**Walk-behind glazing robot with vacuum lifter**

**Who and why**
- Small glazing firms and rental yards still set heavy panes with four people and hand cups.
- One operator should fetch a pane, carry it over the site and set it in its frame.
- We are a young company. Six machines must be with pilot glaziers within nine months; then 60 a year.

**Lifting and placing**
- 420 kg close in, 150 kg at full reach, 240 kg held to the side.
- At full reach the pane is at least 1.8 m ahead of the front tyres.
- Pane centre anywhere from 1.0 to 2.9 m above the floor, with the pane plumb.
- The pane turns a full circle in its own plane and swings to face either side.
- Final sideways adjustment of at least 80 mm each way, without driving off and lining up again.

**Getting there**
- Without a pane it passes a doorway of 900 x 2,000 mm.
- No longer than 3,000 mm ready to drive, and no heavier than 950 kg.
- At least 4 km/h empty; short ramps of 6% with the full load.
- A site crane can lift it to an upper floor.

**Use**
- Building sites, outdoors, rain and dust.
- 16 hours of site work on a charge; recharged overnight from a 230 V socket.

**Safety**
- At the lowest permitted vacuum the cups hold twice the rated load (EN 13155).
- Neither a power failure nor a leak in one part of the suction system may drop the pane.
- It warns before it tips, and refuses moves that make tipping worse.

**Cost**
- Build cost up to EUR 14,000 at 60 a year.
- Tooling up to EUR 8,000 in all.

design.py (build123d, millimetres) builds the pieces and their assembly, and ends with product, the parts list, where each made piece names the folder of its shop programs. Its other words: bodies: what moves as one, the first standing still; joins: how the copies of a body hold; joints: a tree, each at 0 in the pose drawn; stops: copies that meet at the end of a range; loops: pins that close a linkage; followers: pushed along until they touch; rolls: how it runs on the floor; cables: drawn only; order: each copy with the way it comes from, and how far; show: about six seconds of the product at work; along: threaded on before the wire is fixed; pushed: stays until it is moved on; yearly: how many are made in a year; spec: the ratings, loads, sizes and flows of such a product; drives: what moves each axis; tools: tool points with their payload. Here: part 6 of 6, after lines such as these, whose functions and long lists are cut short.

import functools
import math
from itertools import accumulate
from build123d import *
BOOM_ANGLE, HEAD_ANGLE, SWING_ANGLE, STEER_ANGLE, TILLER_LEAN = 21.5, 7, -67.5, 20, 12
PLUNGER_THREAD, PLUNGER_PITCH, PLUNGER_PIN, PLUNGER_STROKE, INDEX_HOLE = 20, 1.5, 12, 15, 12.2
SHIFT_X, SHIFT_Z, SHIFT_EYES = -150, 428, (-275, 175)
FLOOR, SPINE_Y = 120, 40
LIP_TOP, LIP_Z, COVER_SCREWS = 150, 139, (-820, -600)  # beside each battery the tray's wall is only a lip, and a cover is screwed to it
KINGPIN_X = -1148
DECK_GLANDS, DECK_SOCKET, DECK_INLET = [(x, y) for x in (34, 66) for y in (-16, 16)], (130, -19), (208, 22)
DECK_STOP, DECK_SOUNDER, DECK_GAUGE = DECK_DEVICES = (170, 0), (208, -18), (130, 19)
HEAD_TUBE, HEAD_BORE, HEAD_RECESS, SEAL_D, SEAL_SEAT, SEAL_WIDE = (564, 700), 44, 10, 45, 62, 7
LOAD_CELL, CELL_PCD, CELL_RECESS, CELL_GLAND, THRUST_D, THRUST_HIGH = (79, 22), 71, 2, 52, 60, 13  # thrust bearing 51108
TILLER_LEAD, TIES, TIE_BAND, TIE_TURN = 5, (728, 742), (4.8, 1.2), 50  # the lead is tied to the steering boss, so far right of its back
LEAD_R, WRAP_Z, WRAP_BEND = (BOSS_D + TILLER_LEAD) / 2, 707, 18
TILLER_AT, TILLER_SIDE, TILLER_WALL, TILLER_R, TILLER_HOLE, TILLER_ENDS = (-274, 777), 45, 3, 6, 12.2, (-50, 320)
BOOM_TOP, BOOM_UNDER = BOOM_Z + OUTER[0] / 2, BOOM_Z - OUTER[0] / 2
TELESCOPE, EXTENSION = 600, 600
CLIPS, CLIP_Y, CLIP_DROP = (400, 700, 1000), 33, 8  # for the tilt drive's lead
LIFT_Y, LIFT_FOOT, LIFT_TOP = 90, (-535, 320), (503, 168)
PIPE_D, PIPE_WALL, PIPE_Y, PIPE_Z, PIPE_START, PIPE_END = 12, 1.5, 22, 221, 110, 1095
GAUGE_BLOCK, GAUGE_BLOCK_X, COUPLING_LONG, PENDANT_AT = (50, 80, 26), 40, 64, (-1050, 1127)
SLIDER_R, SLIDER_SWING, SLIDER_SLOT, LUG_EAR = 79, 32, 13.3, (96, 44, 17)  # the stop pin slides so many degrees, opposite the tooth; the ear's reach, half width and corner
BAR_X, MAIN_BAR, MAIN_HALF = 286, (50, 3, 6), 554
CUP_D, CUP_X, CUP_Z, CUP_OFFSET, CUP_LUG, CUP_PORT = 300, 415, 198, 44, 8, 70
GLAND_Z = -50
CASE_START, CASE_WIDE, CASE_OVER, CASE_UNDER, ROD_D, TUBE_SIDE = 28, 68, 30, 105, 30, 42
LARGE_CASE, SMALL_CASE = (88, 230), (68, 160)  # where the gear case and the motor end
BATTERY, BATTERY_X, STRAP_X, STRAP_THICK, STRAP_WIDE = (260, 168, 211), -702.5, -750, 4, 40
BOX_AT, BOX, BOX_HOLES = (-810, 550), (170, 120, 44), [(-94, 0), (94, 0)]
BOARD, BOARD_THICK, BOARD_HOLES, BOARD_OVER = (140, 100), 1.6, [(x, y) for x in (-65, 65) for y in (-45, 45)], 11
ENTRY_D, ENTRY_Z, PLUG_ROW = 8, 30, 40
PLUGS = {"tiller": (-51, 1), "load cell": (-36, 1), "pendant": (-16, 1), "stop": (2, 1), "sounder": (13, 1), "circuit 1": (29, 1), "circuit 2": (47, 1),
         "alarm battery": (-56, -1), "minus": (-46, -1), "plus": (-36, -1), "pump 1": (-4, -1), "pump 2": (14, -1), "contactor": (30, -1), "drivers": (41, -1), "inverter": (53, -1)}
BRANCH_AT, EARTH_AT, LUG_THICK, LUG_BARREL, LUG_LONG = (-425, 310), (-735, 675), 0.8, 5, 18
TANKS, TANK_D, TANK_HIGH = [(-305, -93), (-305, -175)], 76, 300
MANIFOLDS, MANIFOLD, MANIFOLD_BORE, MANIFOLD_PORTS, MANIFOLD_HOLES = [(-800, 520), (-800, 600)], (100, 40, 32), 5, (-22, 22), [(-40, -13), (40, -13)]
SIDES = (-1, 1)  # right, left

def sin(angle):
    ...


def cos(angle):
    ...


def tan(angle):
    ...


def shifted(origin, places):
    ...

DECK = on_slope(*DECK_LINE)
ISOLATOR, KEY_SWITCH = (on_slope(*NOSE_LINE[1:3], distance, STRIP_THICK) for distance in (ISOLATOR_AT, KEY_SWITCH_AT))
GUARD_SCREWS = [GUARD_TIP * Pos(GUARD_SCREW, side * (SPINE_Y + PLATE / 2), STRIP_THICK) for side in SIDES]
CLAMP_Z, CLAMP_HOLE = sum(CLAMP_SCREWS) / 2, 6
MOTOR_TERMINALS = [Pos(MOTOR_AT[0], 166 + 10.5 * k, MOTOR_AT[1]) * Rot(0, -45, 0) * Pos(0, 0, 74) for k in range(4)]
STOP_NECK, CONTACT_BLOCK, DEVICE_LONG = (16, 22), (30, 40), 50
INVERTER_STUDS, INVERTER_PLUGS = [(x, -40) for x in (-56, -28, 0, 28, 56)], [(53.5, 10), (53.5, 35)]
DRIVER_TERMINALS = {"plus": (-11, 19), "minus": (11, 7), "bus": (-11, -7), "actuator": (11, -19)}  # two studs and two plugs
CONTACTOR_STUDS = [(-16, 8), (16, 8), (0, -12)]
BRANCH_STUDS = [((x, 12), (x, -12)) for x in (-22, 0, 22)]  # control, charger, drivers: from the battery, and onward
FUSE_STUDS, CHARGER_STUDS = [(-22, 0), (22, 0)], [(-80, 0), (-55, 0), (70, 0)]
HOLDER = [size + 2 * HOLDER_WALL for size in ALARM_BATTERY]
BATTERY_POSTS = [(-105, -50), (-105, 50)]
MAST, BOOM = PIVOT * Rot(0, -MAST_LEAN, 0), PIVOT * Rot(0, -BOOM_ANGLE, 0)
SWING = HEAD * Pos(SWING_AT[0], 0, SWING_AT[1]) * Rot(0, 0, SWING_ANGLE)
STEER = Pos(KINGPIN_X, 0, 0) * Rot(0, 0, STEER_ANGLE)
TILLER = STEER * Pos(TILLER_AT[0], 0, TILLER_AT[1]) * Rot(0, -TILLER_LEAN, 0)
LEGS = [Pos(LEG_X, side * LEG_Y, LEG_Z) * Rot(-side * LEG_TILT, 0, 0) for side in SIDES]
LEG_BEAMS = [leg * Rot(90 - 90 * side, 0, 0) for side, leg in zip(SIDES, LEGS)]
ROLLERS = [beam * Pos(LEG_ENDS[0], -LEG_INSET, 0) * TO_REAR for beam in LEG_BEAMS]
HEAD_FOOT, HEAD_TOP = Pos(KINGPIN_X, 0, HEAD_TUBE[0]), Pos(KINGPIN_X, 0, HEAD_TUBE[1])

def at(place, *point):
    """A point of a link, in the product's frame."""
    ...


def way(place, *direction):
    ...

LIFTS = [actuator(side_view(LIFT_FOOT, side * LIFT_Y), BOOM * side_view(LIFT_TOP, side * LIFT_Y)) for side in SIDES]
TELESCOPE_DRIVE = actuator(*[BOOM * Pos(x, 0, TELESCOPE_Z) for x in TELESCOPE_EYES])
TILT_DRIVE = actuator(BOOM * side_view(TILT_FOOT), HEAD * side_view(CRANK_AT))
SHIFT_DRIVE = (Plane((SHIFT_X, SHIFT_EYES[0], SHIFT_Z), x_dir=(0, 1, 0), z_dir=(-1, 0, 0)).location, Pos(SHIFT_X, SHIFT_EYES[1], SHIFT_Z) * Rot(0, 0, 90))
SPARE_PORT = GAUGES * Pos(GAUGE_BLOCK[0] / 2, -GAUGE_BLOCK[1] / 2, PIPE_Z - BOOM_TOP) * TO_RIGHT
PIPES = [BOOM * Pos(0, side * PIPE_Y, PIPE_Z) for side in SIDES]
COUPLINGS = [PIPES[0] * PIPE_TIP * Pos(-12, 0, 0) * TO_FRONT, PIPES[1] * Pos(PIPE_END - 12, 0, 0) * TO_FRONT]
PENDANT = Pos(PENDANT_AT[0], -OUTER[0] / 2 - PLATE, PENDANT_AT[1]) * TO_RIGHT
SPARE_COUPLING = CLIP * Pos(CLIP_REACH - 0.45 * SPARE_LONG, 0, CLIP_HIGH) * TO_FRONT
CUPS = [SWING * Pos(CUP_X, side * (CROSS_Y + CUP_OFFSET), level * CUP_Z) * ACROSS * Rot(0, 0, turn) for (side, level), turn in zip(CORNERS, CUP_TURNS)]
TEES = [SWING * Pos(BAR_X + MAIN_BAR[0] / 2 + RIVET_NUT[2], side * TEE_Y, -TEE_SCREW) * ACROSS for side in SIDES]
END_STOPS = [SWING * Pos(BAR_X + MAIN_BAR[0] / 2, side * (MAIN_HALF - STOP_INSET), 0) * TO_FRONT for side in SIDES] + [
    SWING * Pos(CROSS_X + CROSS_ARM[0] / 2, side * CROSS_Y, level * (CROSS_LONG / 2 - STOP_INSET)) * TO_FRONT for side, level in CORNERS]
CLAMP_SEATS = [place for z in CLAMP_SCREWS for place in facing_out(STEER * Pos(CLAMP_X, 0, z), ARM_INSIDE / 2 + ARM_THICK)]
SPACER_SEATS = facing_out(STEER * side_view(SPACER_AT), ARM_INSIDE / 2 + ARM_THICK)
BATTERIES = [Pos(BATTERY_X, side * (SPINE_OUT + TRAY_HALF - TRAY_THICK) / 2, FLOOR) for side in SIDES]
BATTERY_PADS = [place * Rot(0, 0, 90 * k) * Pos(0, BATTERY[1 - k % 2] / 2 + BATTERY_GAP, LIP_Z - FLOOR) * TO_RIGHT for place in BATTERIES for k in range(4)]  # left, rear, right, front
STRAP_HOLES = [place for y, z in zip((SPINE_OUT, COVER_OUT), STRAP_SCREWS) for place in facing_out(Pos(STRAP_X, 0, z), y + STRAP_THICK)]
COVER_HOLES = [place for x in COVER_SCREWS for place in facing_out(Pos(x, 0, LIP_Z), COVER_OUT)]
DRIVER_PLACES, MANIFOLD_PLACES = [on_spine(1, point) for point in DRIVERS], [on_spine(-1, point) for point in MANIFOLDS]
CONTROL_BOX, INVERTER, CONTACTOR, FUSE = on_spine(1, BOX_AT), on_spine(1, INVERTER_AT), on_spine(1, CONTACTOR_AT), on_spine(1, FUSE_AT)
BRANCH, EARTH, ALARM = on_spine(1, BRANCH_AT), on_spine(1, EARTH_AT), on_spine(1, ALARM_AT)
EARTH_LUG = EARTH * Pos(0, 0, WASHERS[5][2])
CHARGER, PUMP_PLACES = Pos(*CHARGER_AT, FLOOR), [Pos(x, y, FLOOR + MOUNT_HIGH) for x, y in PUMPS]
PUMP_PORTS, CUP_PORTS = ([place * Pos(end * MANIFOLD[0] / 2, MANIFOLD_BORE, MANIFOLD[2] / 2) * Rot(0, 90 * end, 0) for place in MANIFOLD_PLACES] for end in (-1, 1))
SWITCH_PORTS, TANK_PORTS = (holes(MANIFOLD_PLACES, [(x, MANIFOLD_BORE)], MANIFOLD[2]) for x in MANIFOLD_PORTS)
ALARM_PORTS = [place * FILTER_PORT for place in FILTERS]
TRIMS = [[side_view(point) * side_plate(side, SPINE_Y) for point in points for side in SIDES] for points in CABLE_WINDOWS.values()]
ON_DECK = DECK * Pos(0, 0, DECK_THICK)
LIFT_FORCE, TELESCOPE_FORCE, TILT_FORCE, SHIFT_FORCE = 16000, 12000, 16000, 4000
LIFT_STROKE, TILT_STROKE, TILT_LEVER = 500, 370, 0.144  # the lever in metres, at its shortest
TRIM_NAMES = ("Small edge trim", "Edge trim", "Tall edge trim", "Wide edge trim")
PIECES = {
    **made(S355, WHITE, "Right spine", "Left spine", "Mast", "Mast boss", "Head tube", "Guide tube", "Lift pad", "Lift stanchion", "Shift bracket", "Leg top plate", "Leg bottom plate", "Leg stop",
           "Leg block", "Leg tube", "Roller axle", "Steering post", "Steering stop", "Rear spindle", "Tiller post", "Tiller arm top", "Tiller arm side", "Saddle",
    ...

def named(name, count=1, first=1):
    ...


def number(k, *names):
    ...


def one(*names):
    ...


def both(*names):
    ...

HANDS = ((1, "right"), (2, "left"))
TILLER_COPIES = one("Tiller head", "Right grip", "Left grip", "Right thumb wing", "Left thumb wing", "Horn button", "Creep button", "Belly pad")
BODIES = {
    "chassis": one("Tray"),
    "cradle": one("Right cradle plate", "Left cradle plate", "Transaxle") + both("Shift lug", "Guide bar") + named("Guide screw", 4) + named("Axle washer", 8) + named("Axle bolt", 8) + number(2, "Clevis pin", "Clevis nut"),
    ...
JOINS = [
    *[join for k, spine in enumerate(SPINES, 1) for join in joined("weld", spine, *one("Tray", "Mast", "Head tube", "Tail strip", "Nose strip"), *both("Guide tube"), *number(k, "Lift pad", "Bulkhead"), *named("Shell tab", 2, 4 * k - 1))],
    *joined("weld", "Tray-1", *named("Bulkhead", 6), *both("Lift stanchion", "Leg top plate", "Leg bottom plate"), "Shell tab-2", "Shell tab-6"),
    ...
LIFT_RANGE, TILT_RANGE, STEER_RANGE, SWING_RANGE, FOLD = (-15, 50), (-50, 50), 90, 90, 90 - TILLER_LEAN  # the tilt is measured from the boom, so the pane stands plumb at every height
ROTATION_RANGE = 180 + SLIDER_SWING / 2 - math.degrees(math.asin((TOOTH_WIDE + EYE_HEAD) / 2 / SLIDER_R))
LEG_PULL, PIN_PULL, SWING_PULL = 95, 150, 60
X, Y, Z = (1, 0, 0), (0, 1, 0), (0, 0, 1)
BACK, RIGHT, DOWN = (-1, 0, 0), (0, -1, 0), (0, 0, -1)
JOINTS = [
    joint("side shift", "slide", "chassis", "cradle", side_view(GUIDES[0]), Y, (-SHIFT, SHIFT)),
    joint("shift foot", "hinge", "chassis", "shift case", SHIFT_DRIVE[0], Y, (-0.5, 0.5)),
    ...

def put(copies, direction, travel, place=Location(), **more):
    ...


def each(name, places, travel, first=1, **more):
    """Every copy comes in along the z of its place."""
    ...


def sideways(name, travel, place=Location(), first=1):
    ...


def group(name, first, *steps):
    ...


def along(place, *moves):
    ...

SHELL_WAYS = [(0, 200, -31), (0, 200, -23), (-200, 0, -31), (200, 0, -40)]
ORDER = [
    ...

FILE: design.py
    *[{"put": [f"Clamp knob-{k}"], "path": along(SWING, (-25, 0, 0), (0, (-1) ** k * 400, 0))} for k in range(1, 7)],
    *sideways("Bar plug", 30, SWING), *each("Stop nut", END_STOPS[:2], 30), *each("Stop screw", END_STOPS[:2], 30), put(both("Hose tee"), X, 80, SWING), put(both("Tee screw"), X, 80, SWING),
    *[put(number(k, "Suction cup", "Cup backing plate"), X, 60, SWING) for k in range(1, 5)],
    *[{"put": [f"Cup {part}-{k}"], "path": along(SWING, (-25, 0, 0), (0, (-1) ** k * 400, 0))} for part in ("washer", "nut") for k in range(1, 5)],

    put(both("Vacuum tank"), Z, 700), put(both("Tank nut"), DOWN, 40), put(named("Actuator driver", 5), Y, 200), put(named("Driver screw", 10), Y, 200), put(one("Control box", "Contactor", "Main fuse", "Branch fuses", "Alarm battery holder", "Earth washer"), Y, 200), put("Earth lug-1", Y, 200),
    put(named("Unit screw", 10) + one("Earth screw"), Y, 200), put("Alarm battery-1", Y, 200),
    put("Control board-1", Y, 200), put(named("Board screw", 4), Y, 200), put("Control box lid-1", Y, 200), put(named("Lid screw", 4), Y, 200),
    *[step for k in (1, 2) for step in (
        group(f"manifold {k}", f"Manifold-{k}", put(f"Check valve-{k}", BACK, 30), put(f"Release valve-{k}", X, 30), put(f"Line filter-{k}", X, 30), put(number(k, "Vacuum switch", "Alarm switch", "Small fitting"), RIGHT, 30)),
        put(f"@manifold {k}", RIGHT, 250), put(named("Manifold screw", 2, 2 * k - 1), RIGHT, 200))],
    *each("Battery pad", BATTERY_PADS, 10), *[{"put": [f"Battery-{k}"], "path": [[0, 0, LIP_TOP + 2 - FLOOR], [0, side * 350, 0]]} for k, side in zip((1, 2), SIDES)],
    *[step for k, side in zip((1, 2), SIDES) for step in (
        group(f"battery cover {k}", f"Battery cover-{k}", put(f"Shell tab-{4 * k - 3}", (0, side, 0), 30)), put(f"@battery cover {k}", (0, side, 0), 250), put(f"Battery strap-{k}", (0, side, 0), 250))],
    *each("Cover washer", COVER_HOLES, 250), *each("Cover screw", COVER_HOLES, 250), *each("Strap washer", STRAP_HOLES, 250), *each("Strap screw", STRAP_HOLES, 250),
    *[put(copy, (0, SIDES[k % 2], 0), 14) for name, places in zip(TRIM_NAMES, TRIMS) for k, copy in enumerate(named(name, len(places)))],
    put(one("Key switch", "Switch key"), Z, 60, KEY_SWITCH), {"put": ["Key switch nut-1"], "path": [way(KEY_SWITCH, 0, 0, -40), [-250, 0, 0], [0, 0, 200]]},
    group("deck", "Deck panel-1", put(named("Cable gland", 4) + one("Pendant plug", "Charging inlet"), Z, 30, DECK), put(one("Emergency stop button", "Sounder", "Battery gauge"), Z, 70, DECK),
          put(named("Button nut", 3), DOWN, 60, DECK), put("Contact block-1", DOWN, 30, DECK)),
    put("@deck", Z, 70, DECK), put(named("Deck screw", 4), Z, 40, DECK), put(one("Battery isolator", "Isolator key"), Z, 90, ISOLATOR), put(both("Isolator screw"), Z, 40, ISOLATOR),
    put("Ball knob-1", Z, 30, BOOM), put("Hose clip-1", RIGHT, 60), put("Clip screw-1", RIGHT, 60), put("Accessory coupling-1", Z, 80, SPARE_COUPLING), put(one("Pendant", "Pendant button") + named("Pendant rocker", 4) + both("Release button"), RIGHT, 60),

    *[step for k, beam, leg, axle in zip((1, 2), LEG_BEAMS, LEGS, ROLLERS) for step in (
        group(f"stabiliser {k}", f"Leg tube-{k}", put(f"Roller axle-{k}", Z, 60, axle), put(f"Leg block-{k}", X, 100, beam), put(f"Leg washer-{k}", Y, 50, beam), put(f"Leg bolt-{k}", Y, 50, beam), put(f"Roller-{k}", Z, 100, axle),
              put(f"Roller washer-{k}", Z, 30, axle), put(f"Roller bolt-{k}", Z, 40, axle)),
        {"put": [f"@stabiliser {k}"], "path": along(beam, (-70, 0, 0), (0, 200, 0))}, put(f"Leg pin-{k}", Z, 100, leg), put(f"Leg nut-{k}", DOWN, 100, leg), put(f"Leg lock pin-{k}", Z, 100, leg))],
    *[step for k, side in zip((1, 2), SIDES) for step in (
        group(f"shell {k}", ("Right shell-1", "Left shell-1")[k - 1], put(named("Shell block", 4, 4 * k - 3), (0, -side, 0), 300)), put(f"@shell {k}", (0, side, 0), 450))],
    *[{"put": [f"Shell {part}-{k}"], "path": [[0, 0, z], [x, y * side, 0]]} for part in ("washer", "screw") for k, (side, (x, y, z)) in enumerate([(side, out) for side in SIDES for out in SHELL_WAYS], 1)],
    group("guard", "Nose guard-1", *sideways("Guard cheek", 30)), put("@guard", X, 300), *each("Guard washer", GUARD_SCREWS, 30), *each("Guard screw", GUARD_SCREWS, 30),
    group("tiller", "Tiller arm top-1", *sideways("Tiller arm side", 30, STEER), put("Lead clamp-1", DOWN, 80), *each("Lead clamp screw", CLAMP_SEATS, 30), put("Arm spacer-1", DOWN, 80), *each("Spacer screw", SPACER_SEATS, 30),
          put("Tiller post-1", BACK, 100, TILLER), put(both("Friction washer"), BACK, 60, TILLER), put("Tiller bolt-1", RIGHT, 100, TILLER), put("Tiller nut-1", Y, 30, TILLER),
          put(TILLER_COPIES, Z, 80, TILLER), put("Tiller head screw-1", X, 80, TILLER)),
    put("@tiller", BACK, 400, STEER), *[{"put": [copy], "path": along(STEER, (0, 0, 65), (0, 400, 0))} for copy in both("Arm washer") + one("Kingpin screw", "Arm screw")],
]


# ---------------------------------------------------------------- cables and hoses
def on(body, place, *points):
    return [(body, Vector(at(place, *point))) for point in points]


def fixed(*points):
    return on("chassis", Location(), *points)


def laid(corners, radius):
    """Points and directions of a run that rounds each of its corners."""
    points = [point for _, point in corners]
    legs = [b - a for a, b in zip(points, points[1:])]
    wanted = [0, *(radius * tan(a.get_angle(b) / 2) + 1e-3 for a, b in zip(legs, legs[1:])), 0]
    shares = [min(1, leg.length / (a + b or 1)) for leg, a, b in zip(legs, wanted, wanted[1:])]
    reaches = [0, *(reach * min(a, b) for reach, a, b in zip(wanted[1:], shares, shares[1:])), 0]
    stops = []
    for k, leg in enumerate(legs):
        ahead = leg.normalized()
        for body, point in ((corners[k][0], points[k] + ahead * reaches[k]), (corners[k + 1][0], points[k + 1] - ahead * reaches[k + 1])):
            if not stops or (point - stops[-1][1]).length > 1:
                stops.append((body, point, ahead))
    return stops


def wound(middle, bodies, phase):
    """Points and directions of a coil round a curve."""
    curve = Edge.make_spline([Vector(at(BOOM, *point)) for point in middle])
    count, stops = 6 * round(curve.length / COIL_PITCH), []
    for k in range(count + 1):
        ahead = curve % (k / count)
        across = ahead.cross(Vector(0, 1, 0.3)).normalized()
        out = across * cos(60 * k + phase) + ahead.cross(across) * sin(60 * k + phase)
        stops.append((bodies[k * len(bodies) // (count + 1)], curve @ (k / count) + out * COIL_R, (ahead.cross(out) * COIL_R + ahead * COIL_PITCH / math.tau).normalized()))
    return stops


def listed(d, finish, stops):
    return {"d": d, "finish": finish, "through": [[body, [round(v, 1) for v in point], [round(v, 3) for v in direction]] for body, point, direction in stops]}


def cable(d, *runs, finish="black rubber", radius=None):
    return listed(d, finish, laid([corner for run in runs for corner in run], radius or 4 * d))


def coiled_hose(finish, start, middle, phase, end):
    coil = wound(middle, ("boom", "middle tube", "inner tube", "knuckle", "swing arm"), phase)
    (_, first, inward), (_, last, onward) = coil[0], coil[-1]
    lead, tail = laid([*start, ("boom", first - inward * 35), ("boom", first)], 60), laid([("swing arm", last), ("swing arm", last + onward * 35), *end], 60)
    return listed(HOSE, finish, lead[:-1] + coil + tail[1:])


def round_boss():
    """Points and directions of the tiller's lead, round the front of the steering boss and turning up toward its ties."""
    stops = []
    for before, rise in ((54, 0), (36, 0), (WRAP_BEND, 0), (WRAP_BEND * (1 - sin(45)), 45)):
        place = STEER * Rot(0, 0, TIE_TURN + math.degrees(before / LEAD_R)) * Pos(-LEAD_R, 0, WRAP_Z + WRAP_BEND * (1 - cos(rise)))
        stops.append(("steering", place.position, Vector(way(place, 0, cos(rise), sin(rise)))))
    return stops


def from_board(lead, clear=35):
    """From a lead's plug on the control board out through its entry of the box."""
    x, edge = PLUGS[lead]
    return on("chassis", CONTROL_BOX, (x, -edge * PLUG_ROW, BOARD_OVER + BOARD_THICK), (x, -edge * PLUG_ROW, ENTRY_Z), (x, -edge * (BOX[1] / 2 + clear), ENTRY_Z))


def to_deck(place, tip, clear=35):
    """Up to a device that ends so far under the deck's face."""
    return on("chassis", ON_DECK, (*place, -tip - clear), (*place, -tip))


def from_stud(place, stud, tip, clear=32):
    return on("chassis", place, (*stud, tip), (*stud, tip + clear))


def from_inverter(k, up=45):
    x, y = INVERTER_STUDS[k]
    return on("chassis", INVERTER, (x, y - 5, 63.5), (x, y - up, 63.5))


def from_driver(k, terminal, clear=28):
    return from_stud(DRIVER_PLACES[k], DRIVER_TERMINALS[terminal], 34, clear)


def from_branch(way, end, clear):
    return from_stud(BRANCH, BRANCH_STUDS[way][end], 36, clear)


def from_post(side, post, clear=40):
    return from_stud(BATTERIES[side], BATTERY_POSTS[post], BATTERY[2] + 14, clear)


def through_deck(k):
    return on("chassis", DECK, (*DECK_GLANDS[k], -45), (*DECK_GLANDS[k], 70))


def to_gland(body, place, end, clear=40):
    return on(body, place, (end + 10 + clear, 0, GLAND_Z), (end + 10, 0, GLAND_Z))


def to_cup(k, clear=45):
    return on("cup frame", CUPS[k], (CUP_PORT + 16 + clear, 0, -36), (CUP_PORT + 16, 0, -36))

def from_tee(k, end):
    return on("cup frame", TEES[k], (22 * end, 0, 8), (42 * end, 0, 8))


def on_frame(*points):
    return on("cup frame", SWING * Pos(BAR_X, 0, 0), *points)


HOSE, COIL_R, COIL_PITCH, FREE_BEND, FLEX_BEND, LEAD_Z = 8, 29, 22, 150, 40, BOOM_UNDER - CLIP_DROP
RED, BLUE = "#d42a3c plastic", "#1f86d0 plastic"
PLUS = {"finish": "red rubber"}
# Rails and what hangs on them:
#   24 V battery, 25 mm2: two 12 V 85 Ah in series, with a slow fuse of 160 A in the plus lead and the isolator in the minus lead. The charger (12 A out)
#     feeds in ahead of the isolator, through a fuse of 20 A. 230 V, 2 A, goes from the inlet to the charger only, and the chassis has its own earth wire.
#   24 V drives, 140 A lasting, behind the contactor: the traction inverter (three phases of 16 mm2, and one cable for brake and Hall encoder) and, through
#     a fuse of 60 A and a plus and a minus lead of 10 mm2, five drivers of 25 A (left lift, right lift, telescope, tilt, shift; one plug-in cable each for
#     motor, brake, limit switches and Hall pulses). The lift pair draws 40 A, the others 20 A at most; lifting and travel lock each other out.
#   24 V to the board, 6 A, from ahead of the main fuse through its own of 10 A. There it parts into four rails, so that a short on one leaves the others alive:
#     each pump, 1.9 A, through a fuse of 4 A; its own vacuum switch runs it, without the controller.
#     control, 2 A, through a fuse of 3 A: the battery gauge, the release valves, and the contactor's coil, which lies in series with the emergency stop and the
#       key switch; they drop all drives and set their brakes, while vacuum and alarm stay on. The valves keep their position without current. The suction button
#       sets them to hold. Their release coils get current only through both release buttons, one in their plus and one in their minus lead; the controller
#       refuses a stuck one, and switches only after both have been held for 2 s, with the sounder going.
#     alarm, 0.05 A, through a fuse of 1 A, and from the 9 V alarm battery while the valves are set to hold (80 hours). Either alarm switch works the sounder
#       directly, and so does the loss of the 24 V or of the controller, which has to keep it quiet.
#   5 V, 0.1 A, from the board's regulator: its controller, with inputs for pendant, tiller head, load cell, stop loop, both alarm switches and the alarm battery,
#     and a CAN bus to the drivers and the inverter.
# Only a battery's own leads come lower over it than z = 395, so that it can be lifted over the lip and drawn out.
CABLES = [
    cable(10, from_post(1, 0, 55), fixed((-668, 85, 400), (-668, -85, 400)), from_post(0, 1, 55)[::-1]),
    cable(10, from_post(1, 1, 70), fixed((-347, 165, 420)), from_stud(FUSE, FUSE_STUDS[0], 36)[:1], **PLUS),
    cable(10, from_stud(FUSE, FUSE_STUDS[1], 36, 85), from_stud(CONTACTOR, CONTACTOR_STUDS[1], 72, 49)[::-1], **PLUS),
    cable(10, from_stud(CONTACTOR, CONTACTOR_STUDS[0], 72, 50), fixed((-413, 172, 345)), from_inverter(1, 70)[::-1], **PLUS),
    cable(10, from_post(0, 0, 44), fixed((-648, -185, 386), (-648, -14, 386), (-470, -14, 430)), from_stud(ISOLATOR, (0, -8), -63, -60)[::-1]),
    cable(10, from_stud(ISOLATOR, (0, 8), -63, -60), fixed((-470, 14, 450), (-648, 14, 410), (-648, 150, 410), (-545, 150, 410), (-480, 150, 330)), from_inverter(0, 60)[::-1]),
    *[cable(8, from_inverter(k + 2, 62 - 11 * k), fixed((-330 + 14 * k, 235 - 10 * k, 305 - 8 * k)), on("cradle", MOTOR_TERMINALS[2 - k], (0, 0, 75), (0, 0, 0))) for k in range(3)],
    cable(5, on("chassis", INVERTER, (61, 10, 63.5), (100, 10, 63.5), (100, -75, 63.5)), fixed((-290, 250, 285)), on("cradle", MOTOR_TERMINALS[3], (0, 0, 60), (0, 0, 0))),
    cable(7, on("chassis", DECK, (*DECK_INLET, 3), (*DECK_INLET, -120)), fixed((-645, 0, 432), (-645, 175, 432), (-530, 200, 420)), from_stud(CHARGER, CHARGER_STUDS[0], 130, 60)[::-1]),
    cable(4, on("chassis", DECK, (*DECK_INLET, 3), (*DECK_INLET, -62)), fixed((-640, 80, 656)), on("chassis", EARTH_LUG, (65, 0, 18), (42, 0, LUG_BARREL / 2), (LUG_LONG, 0, LUG_BARREL / 2)), finish="#8fb82e plastic"),
    cable(5, from_stud(FUSE, FUSE_STUDS[1], 36, 22), fixed((-380, 130, 385)), from_branch(1, 0, 46)[::-1], **PLUS),
    cable(5, from_branch(1, 1, 60), fixed((-470, 175, 330)), from_stud(CHARGER, CHARGER_STUDS[1], 130, 40)[::-1], **PLUS),
    cable(5, from_stud(CHARGER, CHARGER_STUDS[2], 130, 40), fixed((-480, 215, 340), (-550, 215, 413), (-684, 205, 413), (-684, -195, 413)), from_post(0, 0, 30)[::-1]),
    cable(7, from_stud(CONTACTOR, CONTACTOR_STUDS[0], 72, 26), from_branch(2, 0, 62)[::-1], **PLUS),
    cable(7, from_branch(2, 1, 40), fixed((-395, 130, 440)), from_driver(0, "plus", 50)[::-1], **PLUS),
    cable(7, from_inverter(0, 50), fixed((-412, 140, 350), (-405, 140, 450)), from_driver(0, "minus", 56)[::-1]),
    *[cable(d, from_driver(k, terminal), from_driver(k + 1, terminal)[::-1], **more) for k in range(4) for d, terminal, more in ((7, "plus", PLUS), (7, "minus", {}), (4, "bus", {}))],
    # The lift motors swing 70 fore and aft at their plugs. The left one stands close to its driver, so its lead hangs in a loop beside it
    cable(7, from_driver(0, "actuator", 90), fixed((-490, LIFT_Y + 2 * FLEX_BEND, 500)), to_gland("left lift case", LIFTS[1][0] * Pos(0, 2 * FLEX_BEND, 0), LARGE_CASE[1])[:1],
          to_gland("left lift case", LIFTS[1][0], LARGE_CASE[1]), radius=FLEX_BEND),
    cable(7, from_driver(1, "actuator", 42), fixed((-372, 100, 596), (-372, -70, 596)), to_gland("right lift case", LIFTS[0][0], LARGE_CASE[1], 50)),
    cable(7, from_driver(2, "actuator", 42), fixed((-366, 110, 578), (-366, -26, 578), (-760, -26, 580)), through_deck(0), fixed((-760, -16, 835), (-810, -16, 946)),
          on("boom", BOOM, (112, -16, -60), (100, -32, 20)), on("telescope case", TELESCOPE_DRIVE[0], (-30, 0, GLAND_Z), (CASE_START - 10, 0, GLAND_Z)), radius=60),
    cable(7, from_driver(3, "actuator", 42), fixed((-362, 122, 566), (-362, 26, 566), (-760, 26, 570)), through_deck(1), fixed((-760, 16, 835), (-810, 16, 946)),
          on("boom", BOOM, (112, 25, -60), (120, 44, 40), (190, 44, 99), (310, CLIP_Y, LEAD_Z), (1060, CLIP_Y, LEAD_Z), (1060, -62, 94)),
          on("middle tube", BOOM, (1130, -62, 112), (1180, -62, 175), (1400, -62, 175), (1400, -62, 60), (1175, -62, -27)),
          on("inner tube", BOOM, (1099, -62, -124), (990, -62, -228), (895, -58, -305), (935, -45, -345), (965, -35, -270), (990, -10, -160)), to_gland("tilt case", TILT_DRIVE[0], LARGE_CASE[1]), radius=FREE_BEND),
    cable(7, from_driver(4, "actuator", 42), fixed((-100, 126, 490), (-100, 100, SHIFT_Z)), to_gland("shift case", SHIFT_DRIVE[0], SMALL_CASE[1])[1:]),
    cable(5, from_stud(FUSE, FUSE_STUDS[0], 36, 100), from_branch(0, 0, 100)[::-1], **PLUS),
    cable(4, from_board("plus"), fixed((-760, 150, 450), (-620, 150, 446), (-500, 150, 410)), from_branch(0, 1, 50)[::-1], **PLUS),
    cable(4, from_board("minus", 45), fixed((-780, 140, 440), (-620, 140, 444), (-520, 140, 420)), from_inverter(0, 56)[::-1]),
    cable(4, from_board("alarm battery", 30), on("chassis", ALARM, (-HOLDER[0] / 2 - 22, -35, 25), (-HOLDER[0] / 2 - 22, 0, 14), (-HOLDER[0] / 2, 0, 14))),
    cable(4, from_board("contactor"), fixed((-720, 138, 458), (-325, 138, 458)), from_stud(CONTACTOR, CONTACTOR_STUDS[2], 72, 16)[::-1]),
    cable(4, from_board("drivers"), fixed((-690, 132, 470), (-420, 132, 478)), from_driver(0, "bus", 48)[::-1]),
    cable(4, from_board("inverter"), fixed((-690, 158, 462), (-275, 158, 462), (-275, 128, 300)), on("chassis", INVERTER, (110, 35, 63.5), (61, 35, 63.5))),
    *[cable(5, from_board(f"pump {k + 1}", 52 - 10 * k), fixed((-682, 80, 428 + 10 * k), (-682, -140 - 6 * k, 428 + 10 * k), (-550, -140 - 6 * k, 420), (-470, -140 - 6 * k, 310)), from_stud(PUMP_PLACES[k], (-42, 0), 53, 60)[::-1]) for k in (0, 1)],
    # One lead serves each vacuum circuit; it is looped from the alarm switch through the release valve to the pump's switch.
    *[lead for k, (_, z) in enumerate(MANIFOLDS) for lead in (
        cable(5, from_board(f"circuit {k + 1}", 30 - 8 * k), fixed((-646 - 6 * k, 80, 640 - 8 * k), (-628 - 8 * k, -172, z + 25)), from_stud(ALARM_PORTS[k], (0, 0), 64, 30)[::-1]),
        cable(4, from_stud(ALARM_PORTS[k], (0, 16), 64, 18), on("chassis", CUP_PORTS[k], (-94, 28, 34), (-14, 28, 34))),
        cable(4, on("chassis", CUP_PORTS[k], (-14, 44, 22), (-50, 44, 22), (-100, 5, 8)), from_stud(SWITCH_PORTS[k], (0, 0), 64, 20)[::-1]))],
    cable(5, from_board("load cell", 74), fixed((-1040, 80, 684), (-1040, 0, 684), (-1040, 0, HEAD_TUBE[0] - LOAD_CELL[1] / 2)), on("chassis", HEAD_FOOT, (CELL_GLAND, 0, -LOAD_CELL[1] / 2))),
    cable(4, from_board("stop", 42), fixed((-672, 80, 640), (-672, 20, 636)), to_deck(DECK_STOP, DEVICE_LONG)),
    cable(4, to_deck(shifted(DECK_STOP, [(8, -10)])[0], DEVICE_LONG, 45)[::-1], from_stud(KEY_SWITCH, (0, 0), -30, -30)[::-1]),
    cable(4, from_board("sounder", 34), fixed((-660, 80, 626), (-660, 10, 622)), to_deck(DECK_SOUNDER, DEVICE_LONG, 45)),
    cable(4, to_deck(DECK_SOUNDER, DEVICE_LONG, 20)[::-1], to_deck(DECK_GAUGE, DEVICE_LONG, 20)),
    cable(6, from_board("pendant", 50), fixed((-686, 80, 650), (-686, 10, 640)), to_deck(DECK_SOCKET, 12, 65)),
    cable(9, on("chassis", ON_DECK, (*DECK_SOCKET, 48), (*DECK_SOCKET, 95)), fixed((-740, -80, 800), (-800, -120, 700), (-890, -170, 680), (-975, -130, 720)),
          on("boom", Location(), (-1040, -90, 850)), on("boom", PENDANT, (0, -170, 12), (0, -90, 12)), radius=FREE_BEND),
    # The tiller's lead winds 80 on and off the steering boss from lock to lock. A free turn in the pocket behind the head tube has 120 to give.
    listed(TILLER_LEAD, "black rubber", [
        *laid(from_board("tiller", 58) + fixed((-1212, 70, 658), (-1212, -28, 650), (-1256, -28, 660), (-1256, LEAD_R, 680), (-1205, LEAD_R, WRAP_Z), (KINGPIN_X, LEAD_R, WRAP_Z)), 20), *round_boss(),
        *laid(on("steering", STEER * Rot(0, 0, TIE_TURN), (-LEAD_R, 0, WRAP_Z + WRAP_BEND), (-LEAD_R, 0, CLAMP_Z)) + on("steering", STEER, (-70, 0, CLAMP_Z), (-145, 0, CLAMP_Z), (-190, 12, 765), (-205, 12, 702))
              + on("tiller", TILLER, (12, 12, TILLER_ENDS[0] - 26), (12, 12, TILLER_ENDS[1])), 20)]),
    # Vacuum: each pump draws on its manifold and tank, and through valve, filter, pipe and coil on two cups that lie opposite each other.
    *[cable(HOSE, from_stud(PUMP_PLACES[k], (4, 0), 101, 50), fixed((-560, -165 - 30 * k, 400), (-916, -165 - 30 * k, z - 30)), from_stud(PUMP_PORTS[k], (0, 0), 40, 26)[::-1], finish=finish) for k, ((_, z), finish) in enumerate(zip(MANIFOLDS, (RED, BLUE)))],
    *[cable(HOSE, fixed((*TANKS[k], FLOOR + TANK_HIGH + 18), (*TANKS[k], 495), (-450, -185 - 12 * k, 500)), from_stud(TANK_PORTS[k], (0, 0), 20, 85)[::-1], finish=finish) for k, finish in enumerate((RED, BLUE))],
    *[cable(HOSE, from_stud(CUP_PORTS[k], (0, 0), 96, 26), fixed((-628, 16 * side, z + 5), (-745, 16 * side, z + 15)), through_deck(k + 2), fixed((-752, 26 + 5 * side, 835), (-802, 30 + 5 * side, 946)),
            on("boom", BOOM, (125, 62 - 5 * side, -50), (250, 77 - 5 * side, 90), (250, 77 - 5 * side, PIPE_Z), (-16 + 6 * side, 77 - 5 * side, PIPE_Z), (-16 + 6 * side, side * PIPE_Y, PIPE_Z), (GAUGE_BLOCK_X - 20, side * PIPE_Y, PIPE_Z)), radius=60)
      for k, (side, (_, z)) in enumerate(zip(SIDES, MANIFOLDS))],
    cable(PIPE_D, on("boom", SPARE_PORT, (0, 0, 26), (0, 0, 70)), on("boom", BOOM, (-20, -112, 170), (-68, -114, 90), (-72, -106, 15)), on("chassis", SPARE_COUPLING, (0, 0, -75), (0, 0, 12)), radius=FREE_BEND),
    coiled_hose(RED, on("boom", COUPLINGS[0], (0, 0, COUPLING_LONG), (0, 0, COUPLING_LONG + 35)) + on("boom", BOOM, (1150, -70, 270)), [(1160, -115, 130), (1290, -135, 15), (1440, -185, -45), (1520, -240, -45)], 0,
                on("cup frame", TEES[0], (0, -115, 8), (0, -70, 8))),
    coiled_hose(BLUE, on("boom", COUPLINGS[1], (0, 0, COUPLING_LONG), (0, 0, COUPLING_LONG + 50)) + on("boom", BOOM, (1245, -70, 240)), [(1290, -100, 140), (1390, -100, 35), (1495, -110, -34), (1600, -135, -84), (1725, -190, -90)], 0,
                on("cup frame", TEES[1], (0, -150, 8), (0, -70, 8))),
    cable(HOSE, from_tee(0, -1), on_frame((76, -232, -35), (84, -285, -110), (90, -380, -90), (90, -408, 70), (93, -462, 118)), to_cup(0, 55), finish=RED, radius=FREE_BEND),
    cable(HOSE, from_tee(0, 1), on_frame((56, -40, 62), (56, 20, 66), (56, 110, 2), (79, 210, -10), (79, 208, -115), (84, 110, -240), (89, 160, -312), (93, 270, -345)), to_cup(3), finish=RED, radius=FREE_BEND),
    cable(HOSE, from_tee(1, -1), on_frame((66, 20, 66), (66, -40, 72), (66, -110, 8), (74, -215, 0), (88, -300, -80), (93, -450, -170)), to_cup(2, 70), finish=BLUE, radius=FREE_BEND),
    cable(HOSE, from_tee(1, 1), on_frame((79, 240, -80), (90, 330, -130), (90, 415, -60), (90, 395, 50)), to_cup(1), finish=BLUE, radius=FREE_BEND),
]

product = {
    "name": "Glazing robot with vacuum lifter",
    "yearly": 60,
    "pieces": PIECES,
    "bodies": BODIES,
    "joins": JOINS,
    "joints": JOINTS,
    "stops": [{"joint": "steer", "at": -STEER_RANGE - STEER_ANGLE, "between": ["Steering stop-1", "Left spine-1"]}, {"joint": "steer", "at": STEER_RANGE - STEER_ANGLE, "between": ["Steering stop-1", "Right spine-1"]},
              {"joint": "hand extension", "at": 0, "between": ["Nose spacer-1", "Middle boom tube-1"]}, {"joint": "hand extension", "at": EXTENSION, "between": ["Stop block-2", "Extension stop screw-1"]},
              *[{"joint": f"{hand} stabiliser", "at": 90, "between": number(k, "Leg block", "Leg stop")} for k, hand in HANDS],
              *[{"joint": "frame rotation", "at": side * ROTATION_RANGE, "between": one("Rotation stop pin", "Plunger lug")} for side in SIDES],
              *[{"joint": "rotation stop", "at": end, "between": one("Rotation stop pin", "Plunger lug")} for end in (0, SLIDER_SWING)]],
    "followers": [{"joint": "rotation stop", "between": one("Rotation stop pin", "Notched disc"), "pushed": True}],
    "loops": [*[{"between": [f"{hand} lift rod", "boom"], "at": at(LIFTS[k - 1][1]), "axis": Y} for k, hand in HANDS], {"between": ["tilt rod", "knuckle"], "at": at(TILT_DRIVE[1]), "axis": Y},
              {"between": ["telescope rod", "middle tube"], "at": at(TELESCOPE_DRIVE[1]), "axis": Y}, {"between": ["shift rod", "cradle"], "at": at(SHIFT_DRIVE[1]), "axis": Z}],
    "drives": [
        *[{"joint": f"{hand} drive", "by": ["Transaxle-1", f"Axle shaft-{k}"], "rated": 66, "peak": 250, "speed": 408, "brake": True} for k, hand in HANDS],
        {"joint": "side shift", "by": one("Shift motor", "Shift rod"), "rated": SHIFT_FORCE, "peak": 1.2 * SHIFT_FORCE, "speed": 8, "brake": True},
        # Both rods push, on a lever of 0.53 m at the bottom, 0.43 m as drawn and 0.30 m at the top; the rating is for the shortest
        {"joint": "boom lift", "by": one("Lift motor", "Lift rod"), "rated": 2 * LIFT_FORCE * 0.3, "peak": 2.4 * LIFT_FORCE * 0.3, "speed": 1, "brake": True},
        {"joint": "telescope", "by": one("Telescope motor", "Telescope rod"), "rated": TELESCOPE_FORCE, "peak": 1.2 * TELESCOPE_FORCE, "speed": 7, "brake": True},
        # The crank's lever is 0.162 m tilted right down, 0.235 m at its longest and 0.144 m tilted right up; the rating is for the shortest
        {"joint": "head tilt", "by": one("Tilt motor", "Tilt rod"), "rated": TILT_FORCE * TILT_LEVER, "peak": 1.2 * TILT_FORCE * TILT_LEVER, "speed": 1.5, "brake": True}],
    # The load cell reads what is left on the rear wheels, whatever the reach, and the actuators' Hall pulses give the boom's and the head's angle.
    # Under 110 kg the controller sounds the alarm and stops every move that adds to the tipping moment: reaching out, lowering while the boom is above -6 degrees,
    # lifting while it is below, tilting the pane toward plumb, and any other move under which the reading falls further. Drawing in, lifting above -6 degrees and
    # the other moves that bring the pane back stay free. That passes 420 kg with the boom in and 150 kg with both tubes out, 1.25 short of tipping.
    # Above 40 degrees the lift rods' lever is short, so there the limit is 160 kg for reaching out. The 240 kg sideways is the load chart's, which the operator keeps to.
    # With vacuum on the cups, travel is held to 1 km/h with ramps of 0.5 m/s2. The controller's program is left out
    "tools": [{"on": "Hub cap-1", "at": at(SWING, CUP_X, 0, 0), "payload_kg": 420}],
    "rolls": {"along": X, "wheels": [["right drive", "Tyre-1"], ["left drive", "Tyre-2"], ["right rear", "Tyre-3"], ["left rear", "Tyre-4"]]},
    "cables": CABLES,
    "order": ORDER,
    "show": [{"move": {"steer": -STEER_ANGLE, "swing lock": SWING_PULL, "rotation lock": PLUNGER_STROKE}, "seconds": 0.5},
             {"move": {"head swing": -SWING_ANGLE, "tiller fold": 45, "boom lift": -BOOM_ANGLE, "head tilt": BOOM_ANGLE - HEAD_ANGLE}, "seconds": 1.3},
             {"move": {"roll": 500, "telescope": 200}, "seconds": 1},
             {"move": {"boom lift": 15, "head tilt": -15 - HEAD_ANGLE + 2, "frame rotation": 90}, "seconds": 1.5},
             {"move": {"telescope": TELESCOPE, "side shift": 60, "swing lock": 0, "rotation lock": 0}, "seconds": 1.2},
             {"move": {"head tilt": 30, "side shift": -60}, "seconds": 1}],
    "spec": {"grams": 740000, "volts": 24, "run_hours": 16, "use": "building site, outdoor",
             "flows": [{"of": "air", "bar": 0.75, "in": at(coupling, 0, 0, COUPLING_LONG - 2), "out": at(pipe, GAUGE_BLOCK_X - 18, 0, 0), "bore": 5} for coupling, pipe in zip(COUPLINGS, PIPES)]},  # 0.75 under the air outside
}
